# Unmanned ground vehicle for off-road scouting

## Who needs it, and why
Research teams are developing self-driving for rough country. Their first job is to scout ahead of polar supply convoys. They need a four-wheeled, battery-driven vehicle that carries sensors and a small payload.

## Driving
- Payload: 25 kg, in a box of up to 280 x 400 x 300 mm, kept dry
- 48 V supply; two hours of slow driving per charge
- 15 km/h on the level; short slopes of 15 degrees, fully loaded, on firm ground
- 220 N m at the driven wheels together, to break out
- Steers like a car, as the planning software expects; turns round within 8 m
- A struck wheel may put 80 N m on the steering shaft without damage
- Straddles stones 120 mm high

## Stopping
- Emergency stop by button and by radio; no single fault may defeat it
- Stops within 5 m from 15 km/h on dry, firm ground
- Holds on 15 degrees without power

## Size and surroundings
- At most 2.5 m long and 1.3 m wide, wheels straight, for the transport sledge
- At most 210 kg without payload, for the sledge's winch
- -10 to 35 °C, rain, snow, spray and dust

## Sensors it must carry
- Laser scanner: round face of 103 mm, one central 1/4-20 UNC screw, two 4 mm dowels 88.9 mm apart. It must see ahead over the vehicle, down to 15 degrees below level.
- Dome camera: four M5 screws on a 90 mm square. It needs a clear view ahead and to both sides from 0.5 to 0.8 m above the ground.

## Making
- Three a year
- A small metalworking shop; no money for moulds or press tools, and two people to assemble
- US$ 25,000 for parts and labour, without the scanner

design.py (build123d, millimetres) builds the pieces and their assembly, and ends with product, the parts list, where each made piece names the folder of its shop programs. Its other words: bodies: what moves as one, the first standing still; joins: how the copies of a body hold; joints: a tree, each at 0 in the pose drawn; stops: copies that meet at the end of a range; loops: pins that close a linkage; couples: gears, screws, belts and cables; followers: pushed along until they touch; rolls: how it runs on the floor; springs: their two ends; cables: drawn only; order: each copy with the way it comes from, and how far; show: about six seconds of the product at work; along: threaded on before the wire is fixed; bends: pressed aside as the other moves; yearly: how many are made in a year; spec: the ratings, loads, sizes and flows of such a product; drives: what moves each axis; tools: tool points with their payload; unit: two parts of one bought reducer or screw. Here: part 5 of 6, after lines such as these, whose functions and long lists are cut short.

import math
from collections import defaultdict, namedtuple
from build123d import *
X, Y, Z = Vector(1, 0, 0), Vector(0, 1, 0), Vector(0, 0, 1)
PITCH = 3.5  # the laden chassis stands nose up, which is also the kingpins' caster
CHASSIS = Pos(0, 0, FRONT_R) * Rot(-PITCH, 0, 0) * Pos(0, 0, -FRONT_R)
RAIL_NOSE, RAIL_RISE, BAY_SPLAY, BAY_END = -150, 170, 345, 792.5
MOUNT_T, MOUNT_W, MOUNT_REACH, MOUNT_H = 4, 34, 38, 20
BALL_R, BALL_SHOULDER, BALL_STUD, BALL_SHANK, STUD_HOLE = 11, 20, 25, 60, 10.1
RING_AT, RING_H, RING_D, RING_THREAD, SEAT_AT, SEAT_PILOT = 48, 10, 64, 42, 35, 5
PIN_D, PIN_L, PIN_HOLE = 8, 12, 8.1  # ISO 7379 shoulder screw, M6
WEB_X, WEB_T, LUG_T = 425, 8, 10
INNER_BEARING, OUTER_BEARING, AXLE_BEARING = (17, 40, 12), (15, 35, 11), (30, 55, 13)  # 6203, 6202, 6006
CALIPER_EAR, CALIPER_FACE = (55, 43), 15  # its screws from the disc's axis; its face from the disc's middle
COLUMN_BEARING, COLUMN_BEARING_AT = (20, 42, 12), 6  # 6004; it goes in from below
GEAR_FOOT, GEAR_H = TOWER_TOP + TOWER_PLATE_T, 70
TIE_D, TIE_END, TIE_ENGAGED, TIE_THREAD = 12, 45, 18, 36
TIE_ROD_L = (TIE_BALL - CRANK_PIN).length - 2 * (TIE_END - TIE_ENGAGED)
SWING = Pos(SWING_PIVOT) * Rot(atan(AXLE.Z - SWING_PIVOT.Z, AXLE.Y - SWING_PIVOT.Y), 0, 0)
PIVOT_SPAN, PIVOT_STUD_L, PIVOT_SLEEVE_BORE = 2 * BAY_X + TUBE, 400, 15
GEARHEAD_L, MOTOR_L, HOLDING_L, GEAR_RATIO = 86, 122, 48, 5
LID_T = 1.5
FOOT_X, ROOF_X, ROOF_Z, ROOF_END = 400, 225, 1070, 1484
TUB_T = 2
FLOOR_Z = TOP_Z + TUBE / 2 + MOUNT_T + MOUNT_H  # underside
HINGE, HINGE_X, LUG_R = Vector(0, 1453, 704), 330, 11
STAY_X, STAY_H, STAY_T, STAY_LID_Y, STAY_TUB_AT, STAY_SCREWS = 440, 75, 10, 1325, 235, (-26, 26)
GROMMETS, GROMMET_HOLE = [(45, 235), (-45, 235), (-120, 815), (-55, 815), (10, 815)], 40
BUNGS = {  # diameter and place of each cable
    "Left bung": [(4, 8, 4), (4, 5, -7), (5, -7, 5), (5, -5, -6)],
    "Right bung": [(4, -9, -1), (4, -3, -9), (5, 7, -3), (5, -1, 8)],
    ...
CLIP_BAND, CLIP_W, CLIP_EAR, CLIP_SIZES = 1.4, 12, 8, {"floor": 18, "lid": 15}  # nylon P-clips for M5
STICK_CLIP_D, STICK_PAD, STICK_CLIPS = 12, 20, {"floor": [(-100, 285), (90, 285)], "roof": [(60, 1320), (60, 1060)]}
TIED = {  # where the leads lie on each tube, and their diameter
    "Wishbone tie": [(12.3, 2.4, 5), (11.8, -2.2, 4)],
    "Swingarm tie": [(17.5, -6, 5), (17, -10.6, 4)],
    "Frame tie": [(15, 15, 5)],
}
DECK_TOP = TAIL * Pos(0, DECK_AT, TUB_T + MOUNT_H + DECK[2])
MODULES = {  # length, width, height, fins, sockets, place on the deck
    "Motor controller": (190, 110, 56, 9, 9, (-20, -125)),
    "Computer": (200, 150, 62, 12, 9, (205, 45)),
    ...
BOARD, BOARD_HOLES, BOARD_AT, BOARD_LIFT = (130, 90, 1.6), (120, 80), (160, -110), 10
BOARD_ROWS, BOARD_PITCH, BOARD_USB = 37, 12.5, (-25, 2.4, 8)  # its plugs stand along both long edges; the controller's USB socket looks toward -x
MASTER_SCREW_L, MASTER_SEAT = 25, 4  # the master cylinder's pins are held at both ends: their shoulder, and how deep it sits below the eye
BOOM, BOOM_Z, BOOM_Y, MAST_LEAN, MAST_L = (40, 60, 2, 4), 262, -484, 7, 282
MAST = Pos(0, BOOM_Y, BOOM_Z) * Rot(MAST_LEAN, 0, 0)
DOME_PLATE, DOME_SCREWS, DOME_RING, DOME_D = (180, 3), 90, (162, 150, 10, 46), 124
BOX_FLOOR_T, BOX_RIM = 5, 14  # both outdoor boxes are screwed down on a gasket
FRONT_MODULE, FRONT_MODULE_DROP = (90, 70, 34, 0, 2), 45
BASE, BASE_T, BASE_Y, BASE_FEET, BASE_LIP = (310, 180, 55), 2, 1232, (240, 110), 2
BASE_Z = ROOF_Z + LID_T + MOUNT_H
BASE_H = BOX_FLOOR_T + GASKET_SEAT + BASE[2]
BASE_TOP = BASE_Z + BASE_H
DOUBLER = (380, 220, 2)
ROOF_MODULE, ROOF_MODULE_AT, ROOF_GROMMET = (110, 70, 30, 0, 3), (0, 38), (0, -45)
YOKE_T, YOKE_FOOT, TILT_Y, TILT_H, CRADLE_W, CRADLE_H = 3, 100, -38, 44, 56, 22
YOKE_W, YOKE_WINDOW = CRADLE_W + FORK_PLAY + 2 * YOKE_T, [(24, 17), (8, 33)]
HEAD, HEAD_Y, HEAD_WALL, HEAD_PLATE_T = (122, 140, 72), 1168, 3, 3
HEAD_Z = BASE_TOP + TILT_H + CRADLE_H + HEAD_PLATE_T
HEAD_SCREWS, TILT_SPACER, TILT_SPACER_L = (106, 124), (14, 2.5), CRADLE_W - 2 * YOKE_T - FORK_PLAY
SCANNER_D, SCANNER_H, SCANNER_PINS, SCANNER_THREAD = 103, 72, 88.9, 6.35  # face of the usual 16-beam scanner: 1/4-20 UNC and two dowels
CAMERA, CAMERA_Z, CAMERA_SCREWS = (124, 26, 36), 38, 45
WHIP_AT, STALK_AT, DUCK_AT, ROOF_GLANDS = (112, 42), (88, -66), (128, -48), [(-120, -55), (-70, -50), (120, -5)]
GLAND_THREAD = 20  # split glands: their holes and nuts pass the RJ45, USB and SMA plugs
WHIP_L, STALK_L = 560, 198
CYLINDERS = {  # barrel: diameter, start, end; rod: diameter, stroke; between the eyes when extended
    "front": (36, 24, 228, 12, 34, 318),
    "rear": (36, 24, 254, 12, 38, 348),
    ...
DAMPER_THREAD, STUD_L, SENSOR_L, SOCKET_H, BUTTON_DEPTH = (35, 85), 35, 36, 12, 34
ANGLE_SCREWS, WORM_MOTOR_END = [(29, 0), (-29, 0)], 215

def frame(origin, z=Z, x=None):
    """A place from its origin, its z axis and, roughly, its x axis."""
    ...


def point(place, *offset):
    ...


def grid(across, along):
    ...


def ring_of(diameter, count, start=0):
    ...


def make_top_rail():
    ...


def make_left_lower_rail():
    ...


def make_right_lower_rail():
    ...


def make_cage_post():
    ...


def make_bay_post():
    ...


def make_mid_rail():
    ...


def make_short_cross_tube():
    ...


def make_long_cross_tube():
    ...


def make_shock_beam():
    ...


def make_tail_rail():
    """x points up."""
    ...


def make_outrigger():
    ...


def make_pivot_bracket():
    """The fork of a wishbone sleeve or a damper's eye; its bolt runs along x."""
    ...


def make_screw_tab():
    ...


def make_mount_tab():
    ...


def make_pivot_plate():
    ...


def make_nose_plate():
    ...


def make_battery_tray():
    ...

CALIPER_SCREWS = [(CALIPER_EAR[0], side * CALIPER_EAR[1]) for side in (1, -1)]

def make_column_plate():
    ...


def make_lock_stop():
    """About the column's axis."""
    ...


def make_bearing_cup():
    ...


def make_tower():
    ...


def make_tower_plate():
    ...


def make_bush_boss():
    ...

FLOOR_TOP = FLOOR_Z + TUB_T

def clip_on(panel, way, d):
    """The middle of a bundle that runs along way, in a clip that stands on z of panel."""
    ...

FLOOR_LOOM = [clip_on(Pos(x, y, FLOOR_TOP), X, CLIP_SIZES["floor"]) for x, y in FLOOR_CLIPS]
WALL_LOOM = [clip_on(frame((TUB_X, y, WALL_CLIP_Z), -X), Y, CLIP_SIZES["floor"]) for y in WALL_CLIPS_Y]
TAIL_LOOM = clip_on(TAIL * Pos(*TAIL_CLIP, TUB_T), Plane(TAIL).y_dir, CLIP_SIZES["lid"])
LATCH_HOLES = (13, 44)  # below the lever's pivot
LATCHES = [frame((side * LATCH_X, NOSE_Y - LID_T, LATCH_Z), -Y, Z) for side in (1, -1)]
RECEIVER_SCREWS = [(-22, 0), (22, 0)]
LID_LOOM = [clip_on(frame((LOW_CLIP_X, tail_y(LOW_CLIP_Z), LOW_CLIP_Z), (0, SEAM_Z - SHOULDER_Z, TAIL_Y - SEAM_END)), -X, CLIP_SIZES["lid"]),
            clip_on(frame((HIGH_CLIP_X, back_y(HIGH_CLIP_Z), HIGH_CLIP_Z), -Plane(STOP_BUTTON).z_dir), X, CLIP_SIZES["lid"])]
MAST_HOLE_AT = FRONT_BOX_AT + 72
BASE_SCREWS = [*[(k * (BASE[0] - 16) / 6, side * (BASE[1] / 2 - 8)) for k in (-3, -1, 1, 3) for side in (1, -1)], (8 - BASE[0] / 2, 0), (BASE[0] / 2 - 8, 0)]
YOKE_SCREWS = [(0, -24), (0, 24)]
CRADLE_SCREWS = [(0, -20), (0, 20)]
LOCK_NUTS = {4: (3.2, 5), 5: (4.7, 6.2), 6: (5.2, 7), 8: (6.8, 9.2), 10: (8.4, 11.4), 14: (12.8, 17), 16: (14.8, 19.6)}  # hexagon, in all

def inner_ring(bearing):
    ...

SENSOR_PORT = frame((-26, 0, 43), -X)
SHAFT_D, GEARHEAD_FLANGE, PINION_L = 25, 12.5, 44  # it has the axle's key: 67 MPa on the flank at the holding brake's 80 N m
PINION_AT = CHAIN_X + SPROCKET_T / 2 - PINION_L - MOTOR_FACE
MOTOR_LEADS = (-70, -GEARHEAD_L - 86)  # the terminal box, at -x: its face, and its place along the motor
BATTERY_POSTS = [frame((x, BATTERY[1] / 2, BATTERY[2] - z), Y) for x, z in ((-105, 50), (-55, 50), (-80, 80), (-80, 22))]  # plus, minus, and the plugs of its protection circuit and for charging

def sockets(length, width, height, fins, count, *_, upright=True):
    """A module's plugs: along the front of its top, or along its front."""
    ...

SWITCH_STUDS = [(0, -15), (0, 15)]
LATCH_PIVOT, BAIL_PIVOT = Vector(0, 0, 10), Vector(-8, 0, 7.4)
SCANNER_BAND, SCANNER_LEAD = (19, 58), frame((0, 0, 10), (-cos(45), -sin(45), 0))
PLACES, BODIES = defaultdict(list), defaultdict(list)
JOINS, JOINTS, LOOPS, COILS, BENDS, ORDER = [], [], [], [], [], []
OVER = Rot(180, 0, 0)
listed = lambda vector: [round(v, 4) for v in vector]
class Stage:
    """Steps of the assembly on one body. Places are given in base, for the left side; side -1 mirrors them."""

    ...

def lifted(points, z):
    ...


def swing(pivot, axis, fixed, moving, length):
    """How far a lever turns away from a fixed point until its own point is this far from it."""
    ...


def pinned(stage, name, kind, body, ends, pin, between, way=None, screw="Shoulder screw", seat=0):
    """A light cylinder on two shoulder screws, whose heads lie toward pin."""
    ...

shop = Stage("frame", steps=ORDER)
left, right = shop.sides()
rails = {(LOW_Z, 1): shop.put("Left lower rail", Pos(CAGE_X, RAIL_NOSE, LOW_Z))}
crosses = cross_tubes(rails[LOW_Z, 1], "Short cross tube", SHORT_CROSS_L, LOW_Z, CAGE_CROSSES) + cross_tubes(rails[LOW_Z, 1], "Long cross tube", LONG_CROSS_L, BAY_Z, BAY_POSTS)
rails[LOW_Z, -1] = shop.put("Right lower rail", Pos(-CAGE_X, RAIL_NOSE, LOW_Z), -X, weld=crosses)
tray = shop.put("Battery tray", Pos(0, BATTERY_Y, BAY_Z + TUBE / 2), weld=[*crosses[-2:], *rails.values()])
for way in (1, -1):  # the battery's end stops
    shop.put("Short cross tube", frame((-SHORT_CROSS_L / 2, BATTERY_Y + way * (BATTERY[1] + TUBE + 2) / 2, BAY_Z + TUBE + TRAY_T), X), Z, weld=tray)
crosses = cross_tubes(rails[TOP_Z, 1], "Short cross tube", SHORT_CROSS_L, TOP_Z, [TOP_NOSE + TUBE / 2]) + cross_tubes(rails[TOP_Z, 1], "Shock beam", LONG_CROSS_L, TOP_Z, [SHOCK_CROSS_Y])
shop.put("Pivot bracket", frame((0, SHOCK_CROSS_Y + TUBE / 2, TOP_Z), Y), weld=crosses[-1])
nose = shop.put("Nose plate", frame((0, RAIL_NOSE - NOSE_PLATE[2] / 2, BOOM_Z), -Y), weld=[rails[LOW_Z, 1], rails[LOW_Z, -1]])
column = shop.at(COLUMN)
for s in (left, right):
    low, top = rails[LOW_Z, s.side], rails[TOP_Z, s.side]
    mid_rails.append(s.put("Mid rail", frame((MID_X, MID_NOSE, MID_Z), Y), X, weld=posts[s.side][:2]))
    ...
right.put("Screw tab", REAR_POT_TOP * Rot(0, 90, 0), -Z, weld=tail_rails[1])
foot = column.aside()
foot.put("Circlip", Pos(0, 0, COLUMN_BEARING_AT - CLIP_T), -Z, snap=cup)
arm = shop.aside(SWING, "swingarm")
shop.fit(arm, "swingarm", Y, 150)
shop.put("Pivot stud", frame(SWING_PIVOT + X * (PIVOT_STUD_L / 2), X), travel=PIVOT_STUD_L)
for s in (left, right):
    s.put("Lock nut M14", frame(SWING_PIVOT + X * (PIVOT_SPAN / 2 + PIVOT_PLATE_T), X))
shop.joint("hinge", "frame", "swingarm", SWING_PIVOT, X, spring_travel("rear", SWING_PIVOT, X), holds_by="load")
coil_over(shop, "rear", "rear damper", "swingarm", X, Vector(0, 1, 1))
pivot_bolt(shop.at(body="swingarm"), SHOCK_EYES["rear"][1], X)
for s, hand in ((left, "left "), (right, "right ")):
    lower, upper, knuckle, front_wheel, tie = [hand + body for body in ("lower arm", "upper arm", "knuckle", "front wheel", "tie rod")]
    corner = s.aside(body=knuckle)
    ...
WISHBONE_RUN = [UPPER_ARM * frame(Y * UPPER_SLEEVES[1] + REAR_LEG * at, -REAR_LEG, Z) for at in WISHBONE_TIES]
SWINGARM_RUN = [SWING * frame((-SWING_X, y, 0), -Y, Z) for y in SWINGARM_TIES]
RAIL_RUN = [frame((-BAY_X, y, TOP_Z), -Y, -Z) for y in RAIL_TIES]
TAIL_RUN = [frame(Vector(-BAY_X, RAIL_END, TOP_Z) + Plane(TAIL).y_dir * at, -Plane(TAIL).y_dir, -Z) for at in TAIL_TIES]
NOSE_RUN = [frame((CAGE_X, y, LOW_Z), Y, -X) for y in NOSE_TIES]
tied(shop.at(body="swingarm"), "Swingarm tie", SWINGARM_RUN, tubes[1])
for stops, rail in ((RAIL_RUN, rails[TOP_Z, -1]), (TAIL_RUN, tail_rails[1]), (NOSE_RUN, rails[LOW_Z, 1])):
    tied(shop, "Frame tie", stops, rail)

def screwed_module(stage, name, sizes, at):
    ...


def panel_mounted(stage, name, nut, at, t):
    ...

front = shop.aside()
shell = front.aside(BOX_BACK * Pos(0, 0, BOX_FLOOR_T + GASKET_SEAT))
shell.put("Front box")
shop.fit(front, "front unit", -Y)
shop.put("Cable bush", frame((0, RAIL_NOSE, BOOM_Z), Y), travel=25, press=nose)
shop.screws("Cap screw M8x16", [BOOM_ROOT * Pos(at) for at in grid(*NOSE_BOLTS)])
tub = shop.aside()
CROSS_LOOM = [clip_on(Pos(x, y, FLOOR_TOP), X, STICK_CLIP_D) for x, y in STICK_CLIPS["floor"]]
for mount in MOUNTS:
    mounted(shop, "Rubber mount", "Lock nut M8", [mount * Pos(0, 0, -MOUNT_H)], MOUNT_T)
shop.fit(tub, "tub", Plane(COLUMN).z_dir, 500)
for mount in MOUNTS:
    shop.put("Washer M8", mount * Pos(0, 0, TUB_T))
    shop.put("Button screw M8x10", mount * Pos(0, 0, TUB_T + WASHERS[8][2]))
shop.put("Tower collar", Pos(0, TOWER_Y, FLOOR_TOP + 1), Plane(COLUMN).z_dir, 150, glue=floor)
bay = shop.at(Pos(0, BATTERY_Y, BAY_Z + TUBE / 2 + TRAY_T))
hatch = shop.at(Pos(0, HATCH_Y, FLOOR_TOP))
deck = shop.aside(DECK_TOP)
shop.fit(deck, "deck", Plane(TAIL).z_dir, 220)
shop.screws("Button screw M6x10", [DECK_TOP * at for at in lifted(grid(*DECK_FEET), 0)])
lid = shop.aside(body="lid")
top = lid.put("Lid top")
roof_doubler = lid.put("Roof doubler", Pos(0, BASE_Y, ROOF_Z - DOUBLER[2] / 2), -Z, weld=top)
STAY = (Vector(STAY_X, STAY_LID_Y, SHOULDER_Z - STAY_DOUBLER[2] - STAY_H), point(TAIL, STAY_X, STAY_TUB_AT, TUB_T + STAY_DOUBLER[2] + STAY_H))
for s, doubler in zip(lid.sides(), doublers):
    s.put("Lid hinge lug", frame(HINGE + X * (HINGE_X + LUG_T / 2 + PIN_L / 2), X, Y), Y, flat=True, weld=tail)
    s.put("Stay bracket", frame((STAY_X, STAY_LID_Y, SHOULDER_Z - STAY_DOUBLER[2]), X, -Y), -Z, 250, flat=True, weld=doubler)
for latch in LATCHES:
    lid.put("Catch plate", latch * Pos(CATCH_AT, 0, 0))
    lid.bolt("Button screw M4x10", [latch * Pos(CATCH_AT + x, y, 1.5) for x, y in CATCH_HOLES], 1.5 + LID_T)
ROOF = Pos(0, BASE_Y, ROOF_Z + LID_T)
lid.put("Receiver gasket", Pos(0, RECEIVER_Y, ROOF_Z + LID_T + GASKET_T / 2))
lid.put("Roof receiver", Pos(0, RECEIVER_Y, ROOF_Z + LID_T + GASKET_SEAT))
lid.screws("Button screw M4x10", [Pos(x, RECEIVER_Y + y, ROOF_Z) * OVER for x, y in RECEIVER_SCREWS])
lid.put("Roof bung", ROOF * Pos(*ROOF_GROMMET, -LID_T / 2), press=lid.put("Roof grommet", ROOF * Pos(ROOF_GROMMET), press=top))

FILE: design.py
ROOF_LOOM = [clip_on(Pos(x, y, ROOF_Z - t) * OVER, -Y, STICK_CLIP_D) for (x, y), t in zip(STICK_CLIPS["roof"], (DOUBLER[2], 0))]
for clip, panel in zip(ROOF_LOOM, (roof_doubler, top)):
    lid.put("Adhesive clip", clip, -Z, glue=panel)

ROOF_BASE = Pos(0, BASE_Y, BASE_Z)
box = lid.aside(ROOF_BASE)
box.put("Roof bung", Pos(*ROOF_GROMMET, BOX_FLOOR_T / 2), press=box.put("Base floor", Pos(0, 0, BOX_FLOOR_T / 2)))
box.step([box.copy("Small rubber mount", at) for at in lifted(grid(*BASE_FEET), -MOUNT_H)], -Z)
box.screws("Button screw M6x10", lifted(grid(*BASE_FEET), BOX_FLOOR_T))
screwed_module(box, "Roof interface", ROOF_MODULE, Pos(*ROOF_MODULE_AT, BOX_FLOOR_T))
box.put("Base gasket", Pos(0, 0, BOX_FLOOR_T))

ANTENNAS, TILT = Pos(0, BASE_Y, BASE_TOP), Pos(0, BASE_Y + TILT_Y, BASE_TOP)
stack = lid.aside()
shell = stack.put("Base cover", ANTENNAS * Rot(0, 180, 0))
ends = [s.put("Base end", ANTENNAS * frame(((BASE[0] - BASE_T) / 2, 0, -BASE[2]), X, Y), flat=True, weld=shell) for s in stack.sides()]
stack.put("Base flange", ANTENNAS * Pos(0, 0, -BASE[2]), -Z, weld=[shell, *ends])
stack.put("Tilt yoke", TILT)
stack.bolt("Button screw M6x16", [TILT * at for at in lifted(YOKE_SCREWS, YOKE_T)], YOKE_T + BASE_T)
panel_mounted(stack, "Whip antenna", "Thin nut M16", ANTENNAS * Pos(WHIP_AT), BASE_T)
panel_mounted(stack, "Satellite antenna", "Thin nut M8x1", ANTENNAS * Pos(STALK_AT), BASE_T)
panel_mounted(stack, "Hinged antenna", "Thin nut M6", ANTENNAS * Pos(DUCK_AT) * Rot(0, 0, -90), BASE_T)

LEVEL = TILT * Pos(0, 0, TILT_H) * Rot(PITCH, 0, 0) * (TILT * Pos(0, 0, TILT_H)).inverse()  # the head is set level
HOUSING = LEVEL * Pos(0, HEAD_Y, HEAD_Z)
SCANNER, CAMERA_BACK = HOUSING * Pos(0, 0, HEAD[2]), HOUSING * frame((0, -HEAD[1] / 2, CAMERA_Z), -Y)
head, foot = lid.aside(), lid.aside()
head.put("Scanner housing", HOUSING)
head.step([head.copy("Laser scanner", SCANNER), head.copy("Laser scanner window", SCANNER)], Plane(SCANNER).z_dir)
head.put("Large washer M6", SCANNER * Pos(0, 0, -2 * HEAD_WALL) * OVER)
head.put("Scanner screw", SCANNER * Pos(0, 0, -2 * HEAD_WALL - 1.6) * OVER)
head.put("Camera", CAMERA_BACK)
head.screws("Button screw M4x8", [CAMERA_BACK * Pos(side * CAMERA_SCREWS / 2, 0, -HEAD_WALL) * OVER for side in (1, -1)])
foot.put("Head plate", HOUSING * Pos(0, 0, -HEAD_PLATE_T / 2))
CRADLE = LEVEL * TILT * Pos(0, 0, TILT_H + CRADLE_H) * OVER
foot.put("Tilt cradle", CRADLE)
foot.bolt("Button screw M6x16", [CRADLE * at for at in lifted(CRADLE_SCREWS, YOKE_T)], YOKE_T + HEAD_PLATE_T)
head.fit(foot, "head plate", -Plane(HOUSING).z_dir)
head.screws("Tapping screw 4.2x13", [HOUSING * Pos(x, y, -HEAD_PLATE_T) * OVER for x, y in grid(*HEAD_SCREWS)])
head.put("Tilt spacer", TILT * frame((-TILT_SPACER_L / 2, 0, TILT_H), X), -Z)
stack.fit(head, "scanner head", Z)
stack.bolt("Cap screw M8x75", [TILT * frame((-YOKE_W / 2, 0, TILT_H), -X)], YOKE_W)

# With the head on the open cover, each lead goes through its hole and nut, plug first, and its gland is closed round it.
# Only then is the box shut; on the roof, a spanner reaches its ten hexagon heads from the side.
for at in ROOF_GLANDS:
    stack.put("Cable gland", ANTENNAS * Pos(at), travel=25)
    stack.put("Panel nut M20", ANTENNAS * Pos(*at, -BASE_T) * OVER)
box.fit(stack, "base cover", Z)
box.screws("Hexagon bolt M4x12", [Pos(at) * OVER for at in BASE_SCREWS])
lid.fit(box, "roof base", Z)
lid.screws("Lock nut M6", [ROOF * at * OVER for at in lifted(grid(*BASE_FEET), -LID_T - DOUBLER[2])])

shop.fit(lid, "lid", Z, 200)
for s in (left, right):
    s.put("Shoulder screw", frame(HINGE + X * (HINGE_X + LUG_T / 2), X))

# The hinged lid is then opened to its full angle and propped. There the gas springs go in from inboard at their free length, and are pinned at both ends.
STAY_ENDS = [end - X * ((STAY_T + PIN_L) / 2) for end in STAY]
LID_RANGE = math.floor(swing(HINGE, X, *STAY[::-1], CYLINDERS["stay"][5]) * 10) / 10
hinged = len(ORDER)
for s, hand in ((left, "left "), (right, "right ")):
    pinned(s, "Gas spring", "stay", hand + "stay", STAY_ENDS, -X, ("lid", "frame"))
for step in ORDER[hinged:]:
    step["after"] = {"lid": LID_RANGE}
for s, latch, hand in zip((left, right), LATCHES, ("left ", "right ")):
    catch = shop.at(latch)
    catch.step([catch.copy("Latch base"), catch.at(body=hand + "latch").copy("Latch lever"), catch.at(body=hand + "bail").copy("Latch bail")], [X * 6, Z * 40])
    catch.screws("Button screw M4x10", [Pos(-x, 0, 1.5) for x in LATCH_HOLES])
    catch.joint("hinge", "frame", hand + "latch", LATCH_PIVOT, Y, [0, 130])
    catch.joint("hinge", hand + "latch", hand + "bail", BAIL_PIVOT, -Y, [0, 200])
shop.joint("hinge", "frame", "lid", HINGE, -X, [0, LID_RANGE], after={"left latch": 130, "right latch": 130, "left bail": 200, "right bail": 200})


# ======================================================================== What each piece is

STEEL, ALLOY_SHEET, ALLOY = "structural steel S355", "aluminium 5052-H32", "aluminium 6061-T6"
BLACK, HULL = "black paint", "#6a6e6c paint"
MADE = {
    (STEEL, BLACK): ["Top rail", "Left lower rail", "Right lower rail", "Cage post", "Bay post", "Mid rail", "Short cross tube", "Long cross tube", "Shock beam", "Tail rail", "Outrigger", "Pivot bracket", "Screw tab", "Mount tab", "Pivot plate", "Nose plate",
                     "Battery tray", "Lower front tube", "Lower rear tube", "Upper tube", "Wishbone sleeve", "End plate", "Lower end plate", "Ball eye", "Saddle", "Short tab", "Column plate", "Lock stop", "Tower",
                     "Tower plate", "Bush boss", "Crank hub", "Crank", "Pivot tube", "Bearing carrier", "Left swingarm tube", "Right swingarm tube", "Swingarm cross tube", "Crush tube", "Caliper bracket",
                     "Chain guard", "Jack lug", "Towing eye", "Axle sleeve", "Brake base", "Lever post", "Anchor post", "Master anchor", "Brake lever", "Lever cheek",
                     "Knuckle web", "Knuckle boss", "Upper lug", "Steering arm"],
    ("alloy steel 42CrMo4", "zinc steel"): ["Stub axle"],
    (STEEL, "zinc steel"): ["Pivot sleeve", "Bearing spacer", "Carrier spacer", "Axle washer", "Motor plate", "Bearing cup"],
    ("steel C45", "blackened steel"): ["Steering column", "Tie rod", "Axle sprocket", "Wheel hub", "Sprocket hub", "Disc hub"],
    ("hardened shaft steel", "blackened steel"): ["Rear axle"],
    ("stainless steel 304", "stainless steel"): ["Seal ring", "Seal collar"],
    ("stainless steel 420", "stainless steel"): ["Brake disc", "Pivot spacer"],
    ("spring steel", "#3a3c3e paint"): ["Front spring", "Rear spring"],
    (ALLOY, "black anodised aluminium"): ["Front hub", "Preload ring", "Tilt spacer"],
    (ALLOY, "aluminium"): ["Magnet holder", "Stay foot"],
    (ALLOY, "#5a5d60 paint"): ["Boom", "Mast", "Boom flange"],
    (ALLOY, "#26282a paint"): ["Latch pad", "Tub hinge lug", "Floor beam", "Bow beam", "Hatch frame"],
    (ALLOY, HULL): ["Lid hinge lug", "Stay bracket", "Stay doubler"],
    (ALLOY_SHEET, "aluminium"): ["Deck"],
    (ALLOY_SHEET, "#5a5d60 paint"): ["Dome plate", "Box back"],
    (ALLOY_SHEET, "#26282a paint"): ["Tub floor", "Tub bow", "Left tub side", "Right tub side", "Skirt gusset", "Tub flange", "Hatch cover", "Base floor", "Base cover", "Base end", "Base flange", "Tilt yoke", "Tilt cradle", "Head plate", "Chain cover"],
    (ALLOY_SHEET, HULL): ["Lid top", "Left lid side", "Right lid side", "Lid bow", "Lid tail", "Lid sill", "Bonnet rib", "Roof rib", "Roof doubler"],
    ("ASA", "#b9bcbd plastic"): ["Scanner housing"],
    ("ASA", "#26282a paint"): ["Front box"],
    ("ASA", "black plastic"): ["Vent hood"],
    ("rubber EPDM", "black rubber"): ["Tower collar", "Hatch gasket", "Receiver gasket", "Box gasket", "Base gasket", *BUNGS],
    ("foam", "black foam"): ["Lid seal", "Vent filter"],
    ("FR4", "green"): ["Vehicle board"],
}


def thread(d, pitch, start, end, male=False, **more):
    place = lambda p: listed(p) if isinstance(p, (tuple, Vector)) else [0, 0, p]
    return {"male": male, "d": d, "pitch": pitch, "from": place(start), "to": place(end), **more}


def tapped(points, d, pitch, start, end):
    return [thread(d, pitch, (x, y, start), (x, y, end)) for x, y in points]


def unit(name, finish, grams, *threads, material=None):
    return {"bought": name, "finish": finish, "grams": grams, **({"threads": list(threads)} if threads else {}), **({"material": material} if material else {})}


STUD_THREAD = thread(10, 1.5, BALL_SHOULDER + 7, BALL_SHOULDER + BALL_STUD, True)
ANGLE_JOINT = "sealed angle ball joint, {}, straight M10 stud with hexagon collar"
BALL_JOINT, ROD_END, LEFT_ROD_END = [ANGLE_JOINT.format(end) for end in ("M14 x 1.5 shank of grade 10.9", "M12 socket", "M12 left hand socket")]
LOWER_JOINT = "sealed press-in ATV ball joint, body 32 with flange, 15 kN, straight M10 stud of grade 10.9 with hexagon collar"
FRONT_WHEEL = "ATV wheel, 4 x 110: tubeless tyre 19x7-8 on a pressed steel rim, with valve"
REAR_WHEEL = "ATV wheel, 4 x 110: tubeless tyre 19x9.5-9 on a cast alloy rim, with valve"
DAMPER = "coil-over damper {5} between the eyes, stroke {4}, body M42 x 1.5, with rubber bump stop"
POT, STAY_SPRING = "linear potentiometer 5 kohm, stroke 75, IP67", "gas spring with eyes 8/18, stroke 200, length 485, 150 N"
ACTUATOR, MASTER_CYLINDER = "ball screw linear actuator 24 V 4 A, 400 N, 120 mm/s, stroke 50, with load brake, cut-off at 500 N and hand override", "kart master cylinder, bore 16, stroke 20, with reservoir and return spring"
WORM_MOTOR = "worm gear motor 24 V 200 W 3000 rpm, two stages, 300:1, 60 N m, self-locking, with torque limiter 80 N m in its hollow shaft 25"
TRACTION = "brushless gear motor 48 V 3 kW 3000 rpm with Hall sensors, 5:1 planetary gearbox and spring-applied brake 16 N m 24 V with latching hand release"
LATCH, DOME_CAMERA, LIDAR = "toggle latch 90 x 30, wire bail, zinc steel, 1000 N", "dome camera 12 V 6 W, IP66", "16-beam laser scanner 12 V 8 W, IP67"
BOUGHT = {
    "Front rim": unit(FRONT_WHEEL, BLACK, 2600, material="steel"),
    "Front tyre": unit(FRONT_WHEEL, "black rubber", 3900, material="rubber"),
    "Front valve": unit(FRONT_WHEEL, "black rubber", 8, material="rubber"),
    "Rear rim": unit(REAR_WHEEL, "aluminium", 2500, material="aluminium"),
    "Rear tyre": unit(REAR_WHEEL, "black rubber", 4900, material="rubber"),
    "Rear valve": unit(REAR_WHEEL, "black rubber", 8, material="rubber"),
    "Ball joint": unit(BALL_JOINT, "blackened steel", 150, thread(14, 1.5, (-26, 0, 0), (-16 - BALL_SHANK, 0, 0), True)),
    "Ball joint stud": unit(BALL_JOINT, "zinc steel", 65, STUD_THREAD),
    "Lower ball joint": unit(LOWER_JOINT, "blackened steel", 95),
    "Lower ball joint stud": unit(LOWER_JOINT, "zinc steel", 65, STUD_THREAD),
    "Rod end": unit(ROD_END, "blackened steel", 110, thread(TIE_D, 1.75, (-TIE_END, 0, 0), (TIE_THREAD - TIE_END - 9, 0, 0))),
    "Rod end stud": unit(ROD_END, "zinc steel", 65, STUD_THREAD),
    "Left-hand rod end": unit(LEFT_ROD_END, "blackened steel", 110, thread(TIE_D, 1.75, (-TIE_END, 0, 0), (TIE_THREAD - TIE_END - 9, 0, 0))),
    "Left-hand rod end stud": unit(LEFT_ROD_END, "zinc steel", 65, STUD_THREAD),
    "Left-hand nut M12": unit("thin nut ISO 4035 M12 left hand", "zinc steel", 8, thread(TIE_D, 1.75, 0, 6)),
    "Front damper": unit(DAMPER.format(*CYLINDERS["front"]), BLACK, 620, thread(RING_THREAD, 1.5, *DAMPER_THREAD, True)),
    "Front damper rod": unit(DAMPER.format(*CYLINDERS["front"]), "blackened steel", 285),
    "Front bump stop": unit(DAMPER.format(*CYLINDERS["front"]), "black rubber", 15, material="rubber"),
    "Rear damper": unit(DAMPER.format(*CYLINDERS["rear"]), BLACK, 620, thread(RING_THREAD, 1.5, *DAMPER_THREAD, True)),
    "Rear damper rod": unit(DAMPER.format(*CYLINDERS["rear"]), "blackened steel", 285),
    "Rear bump stop": unit(DAMPER.format(*CYLINDERS["rear"]), "black rubber", 15, material="rubber"),
    "Travel sensor": unit(POT, "aluminium", 90),
    "Travel sensor rod": unit(POT, "stainless steel", 30),
    "Gas spring": unit(STAY_SPRING, BLACK, 158),
    "Gas spring rod": unit(STAY_SPRING, "chrome", 115),
    "Brake actuator": unit(ACTUATOR, "aluminium", 850),
    "Brake actuator rod": unit(ACTUATOR, "stainless steel", 110),
    "Master cylinder": unit(MASTER_CYLINDER, "black anodised aluminium", 330, thread(10, 1, point(SENSOR_PORT), point(SENSOR_PORT, 0, 0, -10))),
    "Master cylinder rod": unit(MASTER_CYLINDER, "zinc steel", 50),
    "Pressure sensor": unit("pressure sensor 100 bar, 5 V, M10 x 1", "stainless steel", 60, thread(10, 1, 0, -8, True)),
    "Brake caliper": unit("hydraulic ATV brake caliper with pads, piston 30, disc 160", "#3a3c3e paint", 480, *tapped(CALIPER_SCREWS, 8, 1.25, -CALIPER_FACE, 11 - CALIPER_FACE)),
    "Speed sensor": unit("inductive sensor M8 x 1, 12 V 10 mA", "nickel", 15, thread(8, 1, 0, -SENSOR_L, True)),
    "Steering gear motor": unit(WORM_MOTOR, "grey paint", 4900, *tapped(ANGLE_SCREWS, 4, 0.7, GEAR_H, GEAR_H - 8)),
    "Steering gear hub": unit(WORM_MOTOR, "steel", 800),
    "Angle sensor": unit("Hall angle sensor 12 bit, 5 V 15 mA", "black plastic", 35),
    "Gearhead": unit(TRACTION, "aluminium", 2900),
    "Gearhead output": unit(TRACTION, "steel", 430, thread(8, 1.25, PINION_AT + PINION_L - 0.5, PINION_AT + PINION_L - 18.5)),
    "Gearhead input": unit(TRACTION, "steel", 200),
    "Motor": unit(TRACTION, "black anodised aluminium", 4600),
    "Motor rotor": unit(TRACTION, "steel", 2200),
    "Holding brake": unit(TRACTION, "zinc steel", 2300),
    "Drive sprocket": unit("sprocket 08B-1, 13 teeth, hub 44 long, bore 25, keyway 8", "blackened steel", 270),
    "Chain": unit("roller chain 08B-1, simplex, 76 pitches", "grey steel", 670, material="steel"),
    **{f"Bearing {number} {ring} ring": unit("ball bearing {}-2RS, {} x {} x {}".format(number, *sizes), "steel", grams)
       for number, sizes, weights in ((6004, COLUMN_BEARING, (24, 45)), (6006, AXLE_BEARING, (40, 76)), (6202, OUTER_BEARING, (15, 30)), (6203, INNER_BEARING, (22, 43))) for ring, grams in zip(("inner", "outer"), weights)},
    "Hub seal": unit("rotary shaft seal 25 x 40 x 7, type A, nbr", "black rubber", 12, material="rubber"),
    "Outer hub seal": unit("rotary shaft seal 22 x 35 x 7, type A, nbr", "black rubber", 9, material="rubber"),
    "Axle seal": unit("rotary shaft seal 38 x 55 x 7, type A, nbr", "black rubber", 18, material="rubber"),
    "Wishbone bush": unit("flanged plain bush 16 x 18 x 12, flange 24, plastic", "dark grey plastic", 1.3, material="filled pa6"),
    "Column bush": unit("flanged plain bush 25 x 28 x 21.5, flange 35, plastic, for the column", "dark grey plastic", 5, material="filled pa6"),
    "Swingarm bush": unit("flanged plain bush 25 x 28 x 21.5, flange 35, plastic", "dark grey plastic", 5, material="filled pa6"),
    "Circlip": {**unit("bore circlip DIN 472 42 x 1.75", "blackened steel", 5, material="spring steel"), "flexible": True},
    "Axle circlip": {**unit("bore circlip DIN 472 55 x 2", "blackened steel", 9, material="spring steel"), "flexible": True},
    "Joint circlip": {**unit("shaft circlip DIN 471 32 x 1.5", "blackened steel", 3.5, material="spring steel"), "flexible": True},
    "Shim": unit("shim ring DIN 988 20 x 28 x 2", "steel", 4.7),
    "Flange nut M14": unit("flange lock nut DIN 6926 M14, class 10", "zinc steel", 33, thread(14, 2, 0, LOCK_NUTS[14][0])),
    "Large washer M8": unit("mudguard washer 8.4 x 35 x 2", "zinc steel", 14),
    "Large washer M6": unit("large washer ISO 7093 M6, 18 outside", "zinc steel", 3),
    "Cable bush": unit("cable bush for a hole of 22, bore 19, nylon", "black plastic", 2, material="PA6"),
    "Key 6x6x40": unit("parallel key DIN 6885 A 6 x 6 x 40", "steel", 11),
    "Key 8x7x40": unit("parallel key DIN 6885 A 8 x 7 x 40", "steel", 17),
    "Wheel stud": unit("knurled wheel stud M10 x 35, grade 10.9", "zinc steel", 26, thread(10, 1.5, 16, STUD_L, True)),
    "Shoulder screw": unit("shoulder screw 8 x 12, M6, ISO 7379, 12.9", "blackened steel", 12, thread(6, 1, 0, -11, True)),
    "Long shoulder screw": unit(f"shoulder screw 8 x {MASTER_SCREW_L}, M6, ISO 7379, 12.9", "blackened steel", 17, thread(6, 1, 0, -11, True)),
    "Board spacer": unit("hexagon standoff M3 x 10, male and female", "nickel", 2, thread(3, 0.5, 0, -6, True), thread(3, 0.5, BOARD_LIFT, BOARD_LIFT - 7)),
    "Rubber mount": unit("rubber buffer mount 30 x 20 M8, stud and tapped hole", "black", 44, thread(8, 1.25, 0, -20, True), thread(8, 1.25, MOUNT_H, MOUNT_H - 7)),
    "Small rubber mount": unit("rubber buffer mount 20 x 20 M6, stud and tapped hole", "black", 20, thread(6, 1, 0, -18, True), thread(6, 1, MOUNT_H, MOUNT_H - 6)),
    "Floor grommet": unit("rubber grommet, hole 40, bore 32, panel 2", "black rubber", 7, material="rubber"),
    "Roof grommet": unit("rubber grommet, hole 40, bore 32, panel 1.5", "black rubber", 7, material="rubber"),
    "Panel nut M20": unit("panel nut M20 x 1.5", "black plastic", 3, thread(20, 1.5, 0, 5)),
    "Panel nut M22": unit("panel nut M22 x 1.5", "nickel", 8, thread(22, 1.5, 0, 5)),
    "Cable gland": unit("split cable gland M20 x 1.5 for leads with plugs, slit insert 5 to 6 mm, IP66", "black plastic", 10, thread(GLAND_THREAD, 1.5, 0, -10, True)),
    "Latch base": unit(LATCH, "zinc steel", 16),
    "Latch lever": unit(LATCH, "zinc steel", 22),
    "Latch bail": unit(LATCH, "zinc steel", 9),
    "Catch plate": unit("catch plate for toggle latch 90", "zinc steel", 8),
    "Breather": unit("breather vent M20 x 1.5, IP67", "black plastic", 20, thread(20, 1.5, 0, -12, True)),
    "Box vent": unit("breather vent M12 x 1.5, IP67", "black plastic", 8, thread(12, 1.5, 0, -12, True)),
    **{f"P-clip {d}": unit(f"nylon P-clip for a loom of {d}, with an M5 hole", "black plastic", 1.7, material="pa6") for d in CLIP_SIZES.values()},
    "Adhesive clip": unit("self-adhesive cable clip 12 mm, nylon", "black plastic", 1.5, material="pa6"),
    **{name: unit(f"cable tie 4.8 x {length}, nylon, 220 N, black", "black plastic", 1, material="pa66") for name, length in zip(TIED, (160, 250, 200))},
    "Battery": unit("LiFePO4 battery 48 V 40 Ah, 120 A, IP67, with protection circuit that refuses charge below freezing, thermistor and a charging plug fused at 20 A", "dark grey plastic", 21000),
    "Battery strap": unit("lashing strap 25 x 1000 with cam buckle, 2500 N", "black fabric", 70, material="fabric"),
    "Motor controller": unit("brushless motor controller 48 V 120 A, with a limit for the current fed back that can be set to zero, and a brake output of 24 V limited to 2 A", "aluminium", 1700),
    "Computer": unit("fanless embedded computer 12 V 45 W, with four USB ports and two Ethernet ports that pass 12 V", "black anodised aluminium", 1900),
    "24 V converter": unit("DC converter 48 V to 24 V 25 A", "aluminium", 420),
    "12 V converter": unit("DC converter 48 V to 12 V 15 A", "aluminium", 380),
    "Bridge driver": unit("two-channel DC motor driver 24 V 2 x 25 A, with current limits, an enable input and a ready signal", "black anodised aluminium", 220),
    "Contactor": unit("contactor 48 V 200 A with precharge and mirror contact, suppressed coil 12 V 0.5 A", "black plastic", 430),
    "Safety relay": unit("safety relay 12 V 2.5 W, category 3: two channels with cross-fault detection, monitored manual reset, feedback loop, four safety contacts 6 A and a signal contact, in its box", "yellow plastic", 280),
    "Main fuse": unit("fuse 100 A 58 V in its holder", "black plastic", 80),
    "Branch fuses": unit("fuse box 58 V with fuses of 7.5 A and 15 A, and a minus bar", "black plastic", 110),
    "Outlet fuses": unit("fuse box 32 V with two circuits: fuses of 20 A and 7.5 A, and of 7.5 A and 5 A", "black plastic", 120),
    "Stop relay": unit("relay with three changeover contacts 24 V 25 A and a mirror contact, force-guided, suppressed coil 12 V 0.15 A, in its socket", "black plastic", 160),
    "Brake reserve": unit("capacitor buffer 24 V, 5 A for 1 s, with limited charging current and blocking diode", "black plastic", 180),
    "Charge socket": unit("charging socket 58 V 20 A with cap, in its box", "black plastic", 110),
    "Stop receiver": unit("radio stop receiver 868 MHz 12 V 1 W with two safety contacts and antenna socket", "yellow plastic", 90),
    "Inertial unit": unit("inertial measurement unit, USB 5 V 0.5 W", "orange plastic", 50),
    "Front interface": unit("camera interface 12 V 3 W", "aluminium", 200),
    "Roof interface": unit("Ethernet switch and 2.4 GHz radio 12 V 6 W, with a port that passes 12 V 1 A", "aluminium", 250),
    "Fan": unit("axial fan 120 x 120 x 25, 12 V 3.6 W, 135 m3/h", "black plastic", 170),
    "Fan guard": unit("finger guard for a 120 fan", "chrome", 30),
    "Master switch": unit("battery master switch 48 V 200 A with key", "black plastic", 150, thread(22, 1.5, -TUB_T, 14, True)),
    "Master switch key": unit("battery master switch 48 V 200 A with key", "red plastic", 12),
    "Power button": unit("push button 22 mm, 12 V 2 A, IP67", "dark grey plastic", 25, thread(22, 1.5, 0, -14, True)),
    "Reset button": unit("push button 22 mm, blue, 1 NO, 12 V 2 A, IP67", "blue plastic", 25, thread(22, 1.5, 0, -14, True)),
    "Stop button": unit("emergency stop button 22 mm, 40 mm head, twist release, 2 NC, 24 V 3 A", "red plastic", 60, thread(22, 1.5, 0, -14, True)),
    "Dome camera": unit(DOME_CAMERA, "#2b2d30 plastic", 650, *tapped(grid(DOME_SCREWS, DOME_SCREWS), 5, 0.8, 0, 9)),
    "Dome ring": unit(DOME_CAMERA, "white plastic", 90),
    "Laser scanner": unit(LIDAR, "aluminium", 780, thread(SCANNER_THREAD, 1.27, 0, 7.5)),
    "Scanner screw": unit("button head screw 1/4-20 UNC x 9/16", "stainless steel", 5, thread(SCANNER_THREAD, 1.27, 0, -14.3, True)),
    "Laser scanner window": unit(LIDAR, "#1d2024 plastic", 50),
    "Camera": unit("stereo depth camera, USB 5 V 3 W", "#33363a paint", 120, *tapped([(side * CAMERA_SCREWS / 2, 0) for side in (1, -1)], 4, 0.7, 0, 7)),
    "Whip antenna": unit("whip antenna 868 MHz, 560 long, M16 foot", "black plastic", 160, thread(16, 2, 0, -14, True)),
    "Satellite antenna": unit("satellite antenna on a stalk, M8 x 1 foot", "black plastic", 70, thread(8, 1, 0, -10, True)),
    "Hinged antenna": unit("hinged antenna 2.4 GHz, M6 foot", "black plastic", 15, thread(6, 1, 0, -9, True)),
    "Roof receiver": unit("satellite receiver with antenna socket, USB 5 V 1 W, IP67", "#3d4043 plastic", 110, *tapped(RECEIVER_SCREWS, 4, 0.7, 0, 9)),
}
STANDARD = {"Cap screw": "ISO4762", "Button screw": "ISO7380", "Hexagon bolt": "ISO4017", "Set screw": "ISO4026", "Tapping screw": "TAPPING", "Lock nut": "ISO10511", "Thin nut": "ISO4035", "Washer": "ISO7089"}
PIECES = {name: {"folder": name.lower().replace(" ", "_"), "material": material, "finish": finish} for (material, finish), names in MADE.items() for name in names}
PIECES.update(BOUGHT)
PIECES.update({"Pivot stud": {"bought": f"ROD M14x{PIVOT_STUD_L}"}, "Hull screw": {"bought": "ISO7380 M4x10", "finish": "stainless steel"}, "Sensor magnet": {"bought": "MAGNET 6x3"}})
for name in PLACES:
    for kind, standard in STANDARD.items():
        if name.startswith(kind) and name not in PIECES:
            PIECES[name] = {"bought": f"{standard} {name[len(kind):].split()[0]}"}
PIECES["Tie rod"]["threads"] = [thread(TIE_D, 1.75, 0, TIE_THREAD, True), thread(TIE_D, 1.75, TIE_ROD_L - TIE_THREAD, TIE_ROD_L, True)]


# ======================================================================== Cables and hoses
#
# 48 V, 100 A: battery, main fuse, master switch, two contactors in series, motor controller, and from it the three phases (71 A rated, 120 A peak), all in single 9 mm leads of 16 mm2.
#   Two more such leads go to the branch fuses, one from behind the master switch and one from the motor controller. The battery is charged from the socket on the deck, through its own 20 A fuse and its protection circuit.
#   The motor controller is set to feed no braking current back, since that would also charge a frozen battery.
# 24 V, 25 A, from a converter behind a 15 A branch fuse. Outlet fuse 20 A: stop relay, bridge driver, steering motor (14 A at most) and brake actuator (5 A). Outlet fuse 7.5 A: the brake reserve, and from it the relay's rest contacts.
#   When the power fails, the relay drops and the reserve runs the brake actuator until the discs are clamped.
#   If only the 24 V fails while the relay is in, the bridge driver's ready signal drops, and the board opens its watchdog relay.
# 24 V, 2 A, from the motor controller's brake output, through the safety relay's third contact: the holding brake (1.25 A).
#   The controller lifts it only while the board's release line is high and the motor holds the load, and sets it again at rest.
# 12 V, 15 A, from a converter behind a 7.5 A branch fuse. Outlet fuse 7.5 A: the computer, whose Ethernet leads feed the front unit, the roof interface and the scanner (6 A in all).
#   Outlet fuse 5 A: the vehicle board (2 A), which feeds the fan, the three speed sensors, the stop receiver and, through its watchdog relay, the safety relay and its three coils.
# 5 V, from the computer's USB ports: the inertial unit, the stereo camera and the satellite receiver, which has the satellite antenna. The fourth port commands the vehicle board.
# 5 V, 0.2 A, from the vehicle board: its controller, and the steering angle, brake pressure and three travel sensors. The motor controller feeds the motor's Hall sensors.
# The stop has two channels. Each runs from the safety relay through one contact of the stop receiver, which has the whip antenna, and one NC contact of the stop button, and back.
#   The button's lead has four cores. The channels lie at opposite potentials, so a short between them trips the relay; a bridged contact leaves the other channel to stop, and bars the reset.
#   When either channel or the watchdog opens, all four safety contacts drop: the first and second open one contactor each, the second also the stop relay,
#   the third sets the holding brake, and the fourth disables the bridge driver. The stop relay cuts that driver's supply, and runs the brake actuator on until the three discs are clamped.
#   The relay stays off when the button is freed or the radio link returns. It pulls in only as the reset button is pressed and let go,
#   and only if the mirror contacts of both contactors and the stop relay, which lie in series with that button, prove that none has welded. Its signal contact reports to the board.
# The 7 mm cables have two cores of 2.5 mm2, the 8 mm ones two of 4 mm2; the thinner ones are signal leads and coaxial cables, and three are brake hoses.

CABLES = []
UP, RED, ORANGE = Z, "red rubber", "orange rubber"


def lead(copy, at):
    """Where a cable leaves a copy, along z of at."""
    name, number = copy.rsplit("-", 1)
    plane = Plane(PLACES[name][int(number) - 1] * at)
    return next(body for body, members in BODIES.items() if copy in members), plane.origin, plane.z_dir


def via(*points, body="frame", side=1, base=Location()):
    """Points on a cable's way; a fourth entry is its direction there."""
    stage = Stage(body, base, side)
    return [(body, Vector(stage.spot(p[:3])), Vector(stage.way(p[3])) if len(p) > 3 else None) for p in points]


def bundled(spot, stops, **where):
    """The way of one cable in a bundle that runs along z of each stop; spot is its place in the bundle."""
    return via(*[(*point(at, *spot[:2], 0), Plane(at).z_dir) for at in stops], **where)


def cable(d, first, between, last, finish="black rubber"):
    stops = [first, *between, (last[0], last[1], -last[2])]
    ways = [way or (stops[k + 1][1] - at).normalized() + (at - stops[k - 1][1]).normalized() for k, (_, at, way) in enumerate(stops)]
    CABLES.append({"d": d, "finish": finish, "through": [[body, listed(at), listed(way.normalized())] for (body, at, _), way in zip(stops, ways)]})


def socket(name, k, copy=1):
    sizes = {**MODULES, "Front interface": FRONT_MODULE, "Roof interface": ROOF_MODULE}[name]
    return lead(f"{name}-{copy}", sockets(*sizes, upright=name in MODULES)[k] * Pos(0, 0, SOCKET_H))


def board_plug(row, k):
    """Row -1 takes the sensors and the fan, row 1 the supply, the drives, the safety relay and the stop receiver."""
    return (k - 4) * BOARD_PITCH, row * BOARD_ROWS


def plug(row, k):
    return lead("Vehicle board-1", Pos(*board_plug(row, k), BOARD[2] + 7))


def over(first, last, height):
    """The shoulders of an arch between two stops, at this height over the deck."""
    a, b = [((CHASSIS * DECK_TOP).inverse() * Pos(stop[1])).position for stop in (first, last)]
    run = Vector(b.X - a.X, b.Y - a.Y)
    step = run.normalized() * 45
    return via(*[(p.X, p.Y, height, run) for p in ([a + step, b - step] if run.length > 110 else [a + run / 2])], base=DECK_TOP)


def to_deck(d, first, between, last, height, finish="black rubber"):
    cable(d, first, [*between, *over([first, *between][-1], last, height)], last, finish)

def through_floor(name, k):
    _, x, y = BUNGS[name][k]
    centre = GROMMETS[list(BUNGS).index(name)]
    return via(*[(centre[0] + x, centre[1] + y, z, UP) for z in (FLOOR_Z - 12, FLOOR_TOP + 6)])


battery_post = lambda k: lead("Battery-1", BATTERY_POSTS[k] * Pos(0, 0, 8))
switch_stud = lambda k: lead("Master switch-1", Pos(*SWITCH_STUDS[k], -TUB_T - 50) * OVER)
motor_lead = lambda z: lead("Motor-1", frame((MOTOR_LEADS[0], 0, MOTOR_LEADS[1] + z), -X))
outlet = lambda k: lead("Master cylinder-1", frame((26, 0, 28 + 15 * k), X))
sensor_lead = lambda k: lead(f"Speed sensor-{k}", Pos(0, 0, 5))
pot_lead = lambda k: lead(f"Travel sensor-{k}", frame((17, 0, 34), X))
banjo = lambda k: lead(f"Brake caliper-{k}", Pos(72, 0, -CALIPER_FACE - 12) * OVER)

# Battery and motor
for k, (d, last, height, finish) in enumerate(((9, socket("Main fuse", 1), 95, RED), (9, socket("Motor controller", 1), 105, "black rubber"),
                                               (4, socket("Computer", 0), 170, "black rubber"), (7, socket("Charge socket", 0), 160, "black rubber"))):
    to_deck(d, battery_post(k), through_floor("Battery bung", k), last, height, finish)
for k in range(3):
    to_deck(9, motor_lead(16 * k - 10), via((22 * k - 36, 812, 398, UP)) + through_floor("Phase bung", k), socket("Motor controller", 5 + k), 105, ORANGE)
to_deck(5, motor_lead(-25), via((-62, 812, 398, UP)) + through_floor("Rear bung", 0), socket("Motor controller", 4), 100)
to_deck(4, lead("Holding brake-1", frame((-58, 0, -GEARHEAD_L - MOTOR_L - 32), -X)), via((-92, 818, 398, UP)) + through_floor("Rear bung", 1), socket("Safety relay", 4), 150)
cable(9, socket("Main fuse", 0), via((-250, 868, 640), (-350, 842, 660)), switch_stud(0), RED)
cable(9, switch_stud(1), via((-335, 900, 692)), socket("Contactor", 0), RED)
cable(9, switch_stud(1), via((-385, 890, 690), (-335, 965, 705)), socket("Branch fuses", 0), RED)

# On the deck
to_deck(9, socket("Contactor", 1), [], socket("Contactor", 0, 2), 120, RED)
to_deck(9, socket("Contactor", 1, 2), [], socket("Motor controller", 0), 120, RED)
to_deck(4, lead("Reset button-1", Pos(0, 0, -BUTTON_DEPTH) * OVER), via((-410, 790, 690), (-340, 900, 735)), socket("Safety relay", 0), 165)
for d, first, last, height in (
        (9, socket("Motor controller", 2), socket("Branch fuses", 1), 105),
        (7, socket("Branch fuses", 2), socket("24 V converter", 0), 80), (7, socket("Branch fuses", 3), socket("12 V converter", 0), 85),
        (8, socket("24 V converter", 1), socket("Outlet fuses", 0), 95), (7, socket("12 V converter", 1), socket("Outlet fuses", 3), 80),
        (7, socket("Outlet fuses", 1), socket("Stop relay", 0), 90), (5, socket("Outlet fuses", 2), socket("Brake reserve", 1), 80), (5, socket("Brake reserve", 0), socket("Stop relay", 1), 82),
        (6, socket("Outlet fuses", 4), socket("Computer", 1), 105), (4, socket("Outlet fuses", 5), plug(1, 0), 80),
        (7, socket("Stop relay", 4), socket("Bridge driver", 0), 88), (5, socket("Bridge driver", 1), socket("Stop relay", 3), 105),
        (4, socket("Motor controller", 3), socket("Safety relay", 5), 140), (4, socket("Safety relay", 7), socket("Bridge driver", 4), 110),
        (5, socket("Safety relay", 1), socket("Contactor", 2), 135), (5, socket("Safety relay", 2), socket("Contactor", 2, 2), 128), (5, socket("Safety relay", 3), socket("Stop relay", 5), 115),
        (4, plug(1, 1), socket("Bridge driver", 3), 62), (4, plug(1, 2), socket("Motor controller", 8), 85), (4, plug(1, 7), socket("Safety relay", 8), 118),
        (5, socket("Stop receiver", 2), socket("Safety relay", 6), 102), (4, plug(1, 8), socket("Stop receiver", 0), 90), (4, socket("Computer", 2), socket("Inertial unit", 0), 95)):
    to_deck(d, first, [], last, height)
to_deck(4, lead("Vehicle board-1", frame(BOARD_USB, -X)), via((-45, BOARD_USB[1], BOARD_USB[2], -X), (-64, 8, 30, UP), base=DECK_TOP * Pos(*BOARD_AT, BOARD_LIFT)), socket("Computer", 3), 100)
cable(3, lead("Fan-1", frame((60, 0, 18), X)), via((76, 215, 34), (70, 120, 52), (88, 20, 72), (180, -120, 62), base=DECK_TOP), plug(-1, 8))

# Swingarm: hose and speed lead are tied along its right tube, and rise in a bow at its pivot
arm_via = lambda *points: via(*points, body="swingarm", base=SWING)
on_swingarm = lambda k: bundled(TIED["Swingarm tie"][k], SWINGARM_RUN, body="swingarm")
on_rail = lambda stops: bundled(TIED["Frame tie"][0], stops)
to_deck(4, pot_lead(1), via((-116, 1160, 518)) + on_rail(TAIL_RUN) + via((-100, 860, 440)) + through_floor("Rear bung", 2), plug(-1, 1), 130)
to_deck(4, sensor_lead(1), arm_via((-112, 425, -50), (-114, 368, -22), (-128, 338, 16)) + on_swingarm(1) + via((-110, 815, 398, UP)) + through_floor("Rear bung", 3), plug(-1, 0), 140)
cable(5, banjo(1), arm_via((-125, 415, 66)) + on_swingarm(0) + via((-144, 835, 400, UP)) + on_rail(RAIL_RUN) + via((-143, 335, 460), (-85, 268, 455)) + through_floor("Right bung", 3), outlet(0))

# From the front, in one loom along the tub's left wall
LOOM = [(0, 0), *ring_of(12.6, 8)]
LOOM_END = frame((405, 900, 640), (-1, 0.4, 0.6), -Y)


def from_front(d, first, between, k, last, height):
    to_deck(d, first, [*between, *bundled(LOOM[k], [*FLOOR_LOOM[k == 0:], *WALL_LOOM, LOOM_END])], last, height)


crossing = lambda k, start=0: bundled(ring_of(6.6, 4, 45)[k], CROSS_LOOM[start:])
from_front(7, lead("Steering gear motor-1", frame((WORM_MOTOR_END, 48, GEAR_H / 2), X)), [], 0, socket("Bridge driver", 2), 125)
from_front(4, lead("Angle sensor-1", Pos(0, 0, 28)), via((35, 185, 680), (95, 228, 590)), 1, plug(-1, 7), 70)
from_front(5, lead("Brake actuator-1", Pos(-35, 0, 125)), via((-355, 212, 590), (-290, 262, 610), (-185, 296, 575)) + crossing(1), 5, socket("Stop relay", 2), 135)
from_front(4, lead("Pressure sensor-1", Pos(0, 0, 46)), via((-303, 285, 585), (-250, 304, 606), (-185, 302, 586)) + crossing(2), 6, plug(-1, 2), 100)

# Front corners: hose and speed lead leave the knuckle close to the kingpin, in a bow that is tied to the upper wishbone
for k, (side, hand) in enumerate(((1, "left "), (-1, "right "))):
    on = lambda body, *points: via(*points, body=body if body == "frame" else hand + body, side=side)
    on_wishbone = lambda n: bundled(TIED["Wishbone tie"][n], WISHBONE_RUN, body=hand + "upper arm", side=side)
    passage = lambda n: through_floor(hand.capitalize() + "bung", n)
    onward = lambda n: via((85, 232 - 6 * n, 556)) if side > 0 else via((0, 268 - 10 * n, 562)) + crossing(3 * n, 1)
    from_front(4, pot_lead(k + 2), on("frame", (245, 70, 468), (200, 140, 452), (105, 222, 452)) + passage(0) + onward(0), (2, 7)[k], plug(-1, 5 - 2 * k), 80 + 10 * k)
    from_front(4, sensor_lead(k + 2), on("knuckle", (384, 58, 275), (390, 46, 316), (386, 14, 352, (0, -0.2, 1))) + on_wishbone(1) + on("frame", (100, 180, 425)) + passage(1) + onward(1), (3, 8)[k], plug(-1, 6 - 2 * k), 75 + 10 * k)
    cable(5, banjo(k + 2), on("knuckle", (382, -72, 275), (391, -44, 316), (390, 0, 352, (0.05, 0.3, 1))) + on_wishbone(0) + on("frame", (85, 195, 430)) + passage(2) + (via((10, 255, 572)) if side > 0 else []), outlet(k + 1))

# Front unit
in_mast = lambda *points: via(*points, base=MAST)
out_of_box = lambda k: in_mast((3 * BUNGS["Front bung"][k][1], -46, 150), (BUNGS["Front bung"][k][1], -24, MAST_HOLE_AT, Y))
from_front(5, socket("Front interface", 0), out_of_box(0) + in_mast((4, 2, 150), (4, 0, 40, -Z)) + via((2, BOOM_Y + 45, BOOM_Z, Y), (0, RAIL_NOSE + 5, BOOM_Z, Y))
           + on_rail(NOSE_RUN) + via((22, 185, 310)) + through_floor("Left bung", 3) + via((75, 215, 562)), 4, socket("Computer", 8), 110)
cable(5, socket("Front interface", 1), out_of_box(1) + in_mast((-2, 0, 220, UP)), lead("Dome camera-1", OVER))

# Lid and roof: six cables cross to the lid in a long bow along its hinge, where opening twists them and barely lengthens their way
LID_BUNDLE = [(0, 0), *ring_of(9.4, 5)]
lid_via = lambda *points, base=Location(): via(*points, body="lid", base=base)
in_base = lambda *points: lid_via(*points, base=ROOF_BASE)
OVER_COMPUTER = DECK_TOP * frame((285, 110, 100), Y, Z)
HINGE_BOW = frame((290, 1378, 757), (-0.25, 0.1, 1), -Y)
LID_TURN = frame((-310, 1530, 905), Z, X - Y)


def to_lid(d, first, height, k, between, last, over_computer=True):
    tub_side = bundled(LID_BUNDLE[k], [*[OVER_COMPUTER] * over_computer, TAIL_LOOM, HINGE_BOW])
    cable(d, first, [over(first, tub_side[0], height)[0], *tub_side, *bundled(LID_BUNDLE[k], [LID_LOOM[0], LID_TURN, LID_LOOM[1]], body="lid"), *between], last)


def through_roof(k):
    x, y = ROOF_GROMMET[0] + BUNGS["Roof bung"][k][1], ROOF_GROMMET[1] + BUNGS["Roof bung"][k][2]
    return in_base((x, y, -MOUNT_H - 8, UP), (x, y, BOX_FLOOR_T, UP))


def from_gland(k):
    return in_base((*ROOF_GLANDS[k], BASE_H + 26, -Z), (*ROOF_GLANDS[k], BASE_H - 12, -Z))


def backward(stops):
    return [(body, at, way and -way) for body, at, way in stops[::-1]]


under_rib = lambda x: lid_via((x, 1420, 1015), (x / 2, 1260, 1015))
under_roof = lambda k: lid_via((40 + 6 * k, 1425, 1020)) + bundled((0, 2.5 - 5 * k), ROOF_LOOM, body="lid")
receiver_lead = lambda y: lead("Roof receiver-1", Pos(0, y, 0) * OVER)
to_lid(5, socket("Computer", 4), 95, 1, under_rib(-40) + through_roof(3) + in_base((0, -33, 24, Y)), socket("Roof interface", 1))
to_lid(5, socket("Computer", 5), 95, 2, under_rib(-52) + through_roof(1) + backward(from_gland(1)) + lid_via((-58, 1160, 1205), (-35, 1105, 1200)), lead("Camera-1", frame((-30, -CAMERA[2] / 2, CAMERA[1] / 2), -Y)))
to_lid(5, socket("Stop receiver", 1), 100, 3, under_rib(-28) + through_roof(0) + in_base((35, -36, 36), (100, 5, 20)), lead("Whip antenna-1", Pos(0, 0, -14) * OVER))
to_lid(4, socket("Computer", 6), 95, 4, under_roof(0) + lid_via((25, 975, 1035)), receiver_lead(-3))
to_lid(4, socket("Computer", 7), 95, 0, under_roof(1) + lid_via((150, 925, 1000), (225, 895, 945)), lead("Power button-1", Pos(0, 0, -BUTTON_DEPTH) * OVER))
to_lid(5, socket("Safety relay", 9), 110, 5, lid_via((-60, 1500, 955)), lead("Stop button-1", Pos(0, 0, -BUTTON_DEPTH) * OVER), over_computer=False)
cable(5, lead("Satellite antenna-1", Pos(0, 0, 10) * Rot(PITCH, 0, 0) * frame((0, 25, STALK_L - 16), Y)),
      lid_via((112, 1210, 1318), (140, 1250, 1275), (129, 1234, 1218)) + from_gland(2) + in_base((65, -34, 30)) + backward(through_roof(2)) + lid_via((7, 1140, 1030), (0, 1005, 1035)), receiver_lead(3))
cable(6, lead("Laser scanner-1", SCANNER_LEAD * Pos(0, 0, SCANNER_D / 2 + 10)), lid_via((-84, 1085, 1280), (-92, 1108, 1240), (-116, 1140, 1212)) + from_gland(0) + in_base((-85, -58, 18)), socket("Roof interface", 0))
cable(3, lead("Hinged antenna-1", Pos(0, 0, -9) * OVER), in_base((100, -46, 16), (50, -35, 16)), socket("Roof interface", 2))


def copies(name, piece):
    return [at * piece for at in PLACES[name]]


if __name__ == "__main__":
    assembly = Compound(children=[
        *copies("Left lower rail", make_left_lower_rail()),  # Left lower rail
        *copies("Short cross tube", make_short_cross_tube()),  # Short cross tube
        *copies("Long cross tube", make_long_cross_tube()),  # Long cross tube
        *copies("Right lower rail", make_right_lower_rail()),  # Right lower rail
        *copies("Battery tray", make_battery_tray()),  # Battery tray
        *copies("Cage post", make_cage_post()),  # Cage post
        *copies("Bay post", make_bay_post()),  # Bay post
        *copies("Top rail", make_top_rail()),  # Top rail
        *copies("Shock beam", make_shock_beam()),  # Shock beam
        *copies("Pivot bracket", make_pivot_bracket()),  # Pivot bracket
        *copies("Nose plate", make_nose_plate()),  # Nose plate
        *copies("Mid rail", make_mid_rail()),  # Mid rail
        *copies("Column plate", make_column_plate()),  # Column plate
        *copies("Lock stop", make_lock_stop()),  # Lock stop
        *copies("Outrigger", make_outrigger()),  # Outrigger
        *copies("Screw tab", make_screw_tab()),  # Screw tab
        *copies("Tail rail", make_tail_rail()),  # Tail rail
        *copies("Pivot plate", make_pivot_plate()),  # Pivot plate
        *copies("Mount tab", make_mount_tab()),  # Mount tab
        *copies("Bearing cup", make_bearing_cup()),  # Bearing cup
        *copies("Tower", make_tower()),  # Tower
        *copies("Tower plate", make_tower_plate()),  # Tower plate
        *copies("Bush boss", make_bush_boss()),  # Bush boss
        *copies("Bearing 6004 inner ring", inner_ring(COLUMN_BEARING)),  # Bearing 6004 inner ring
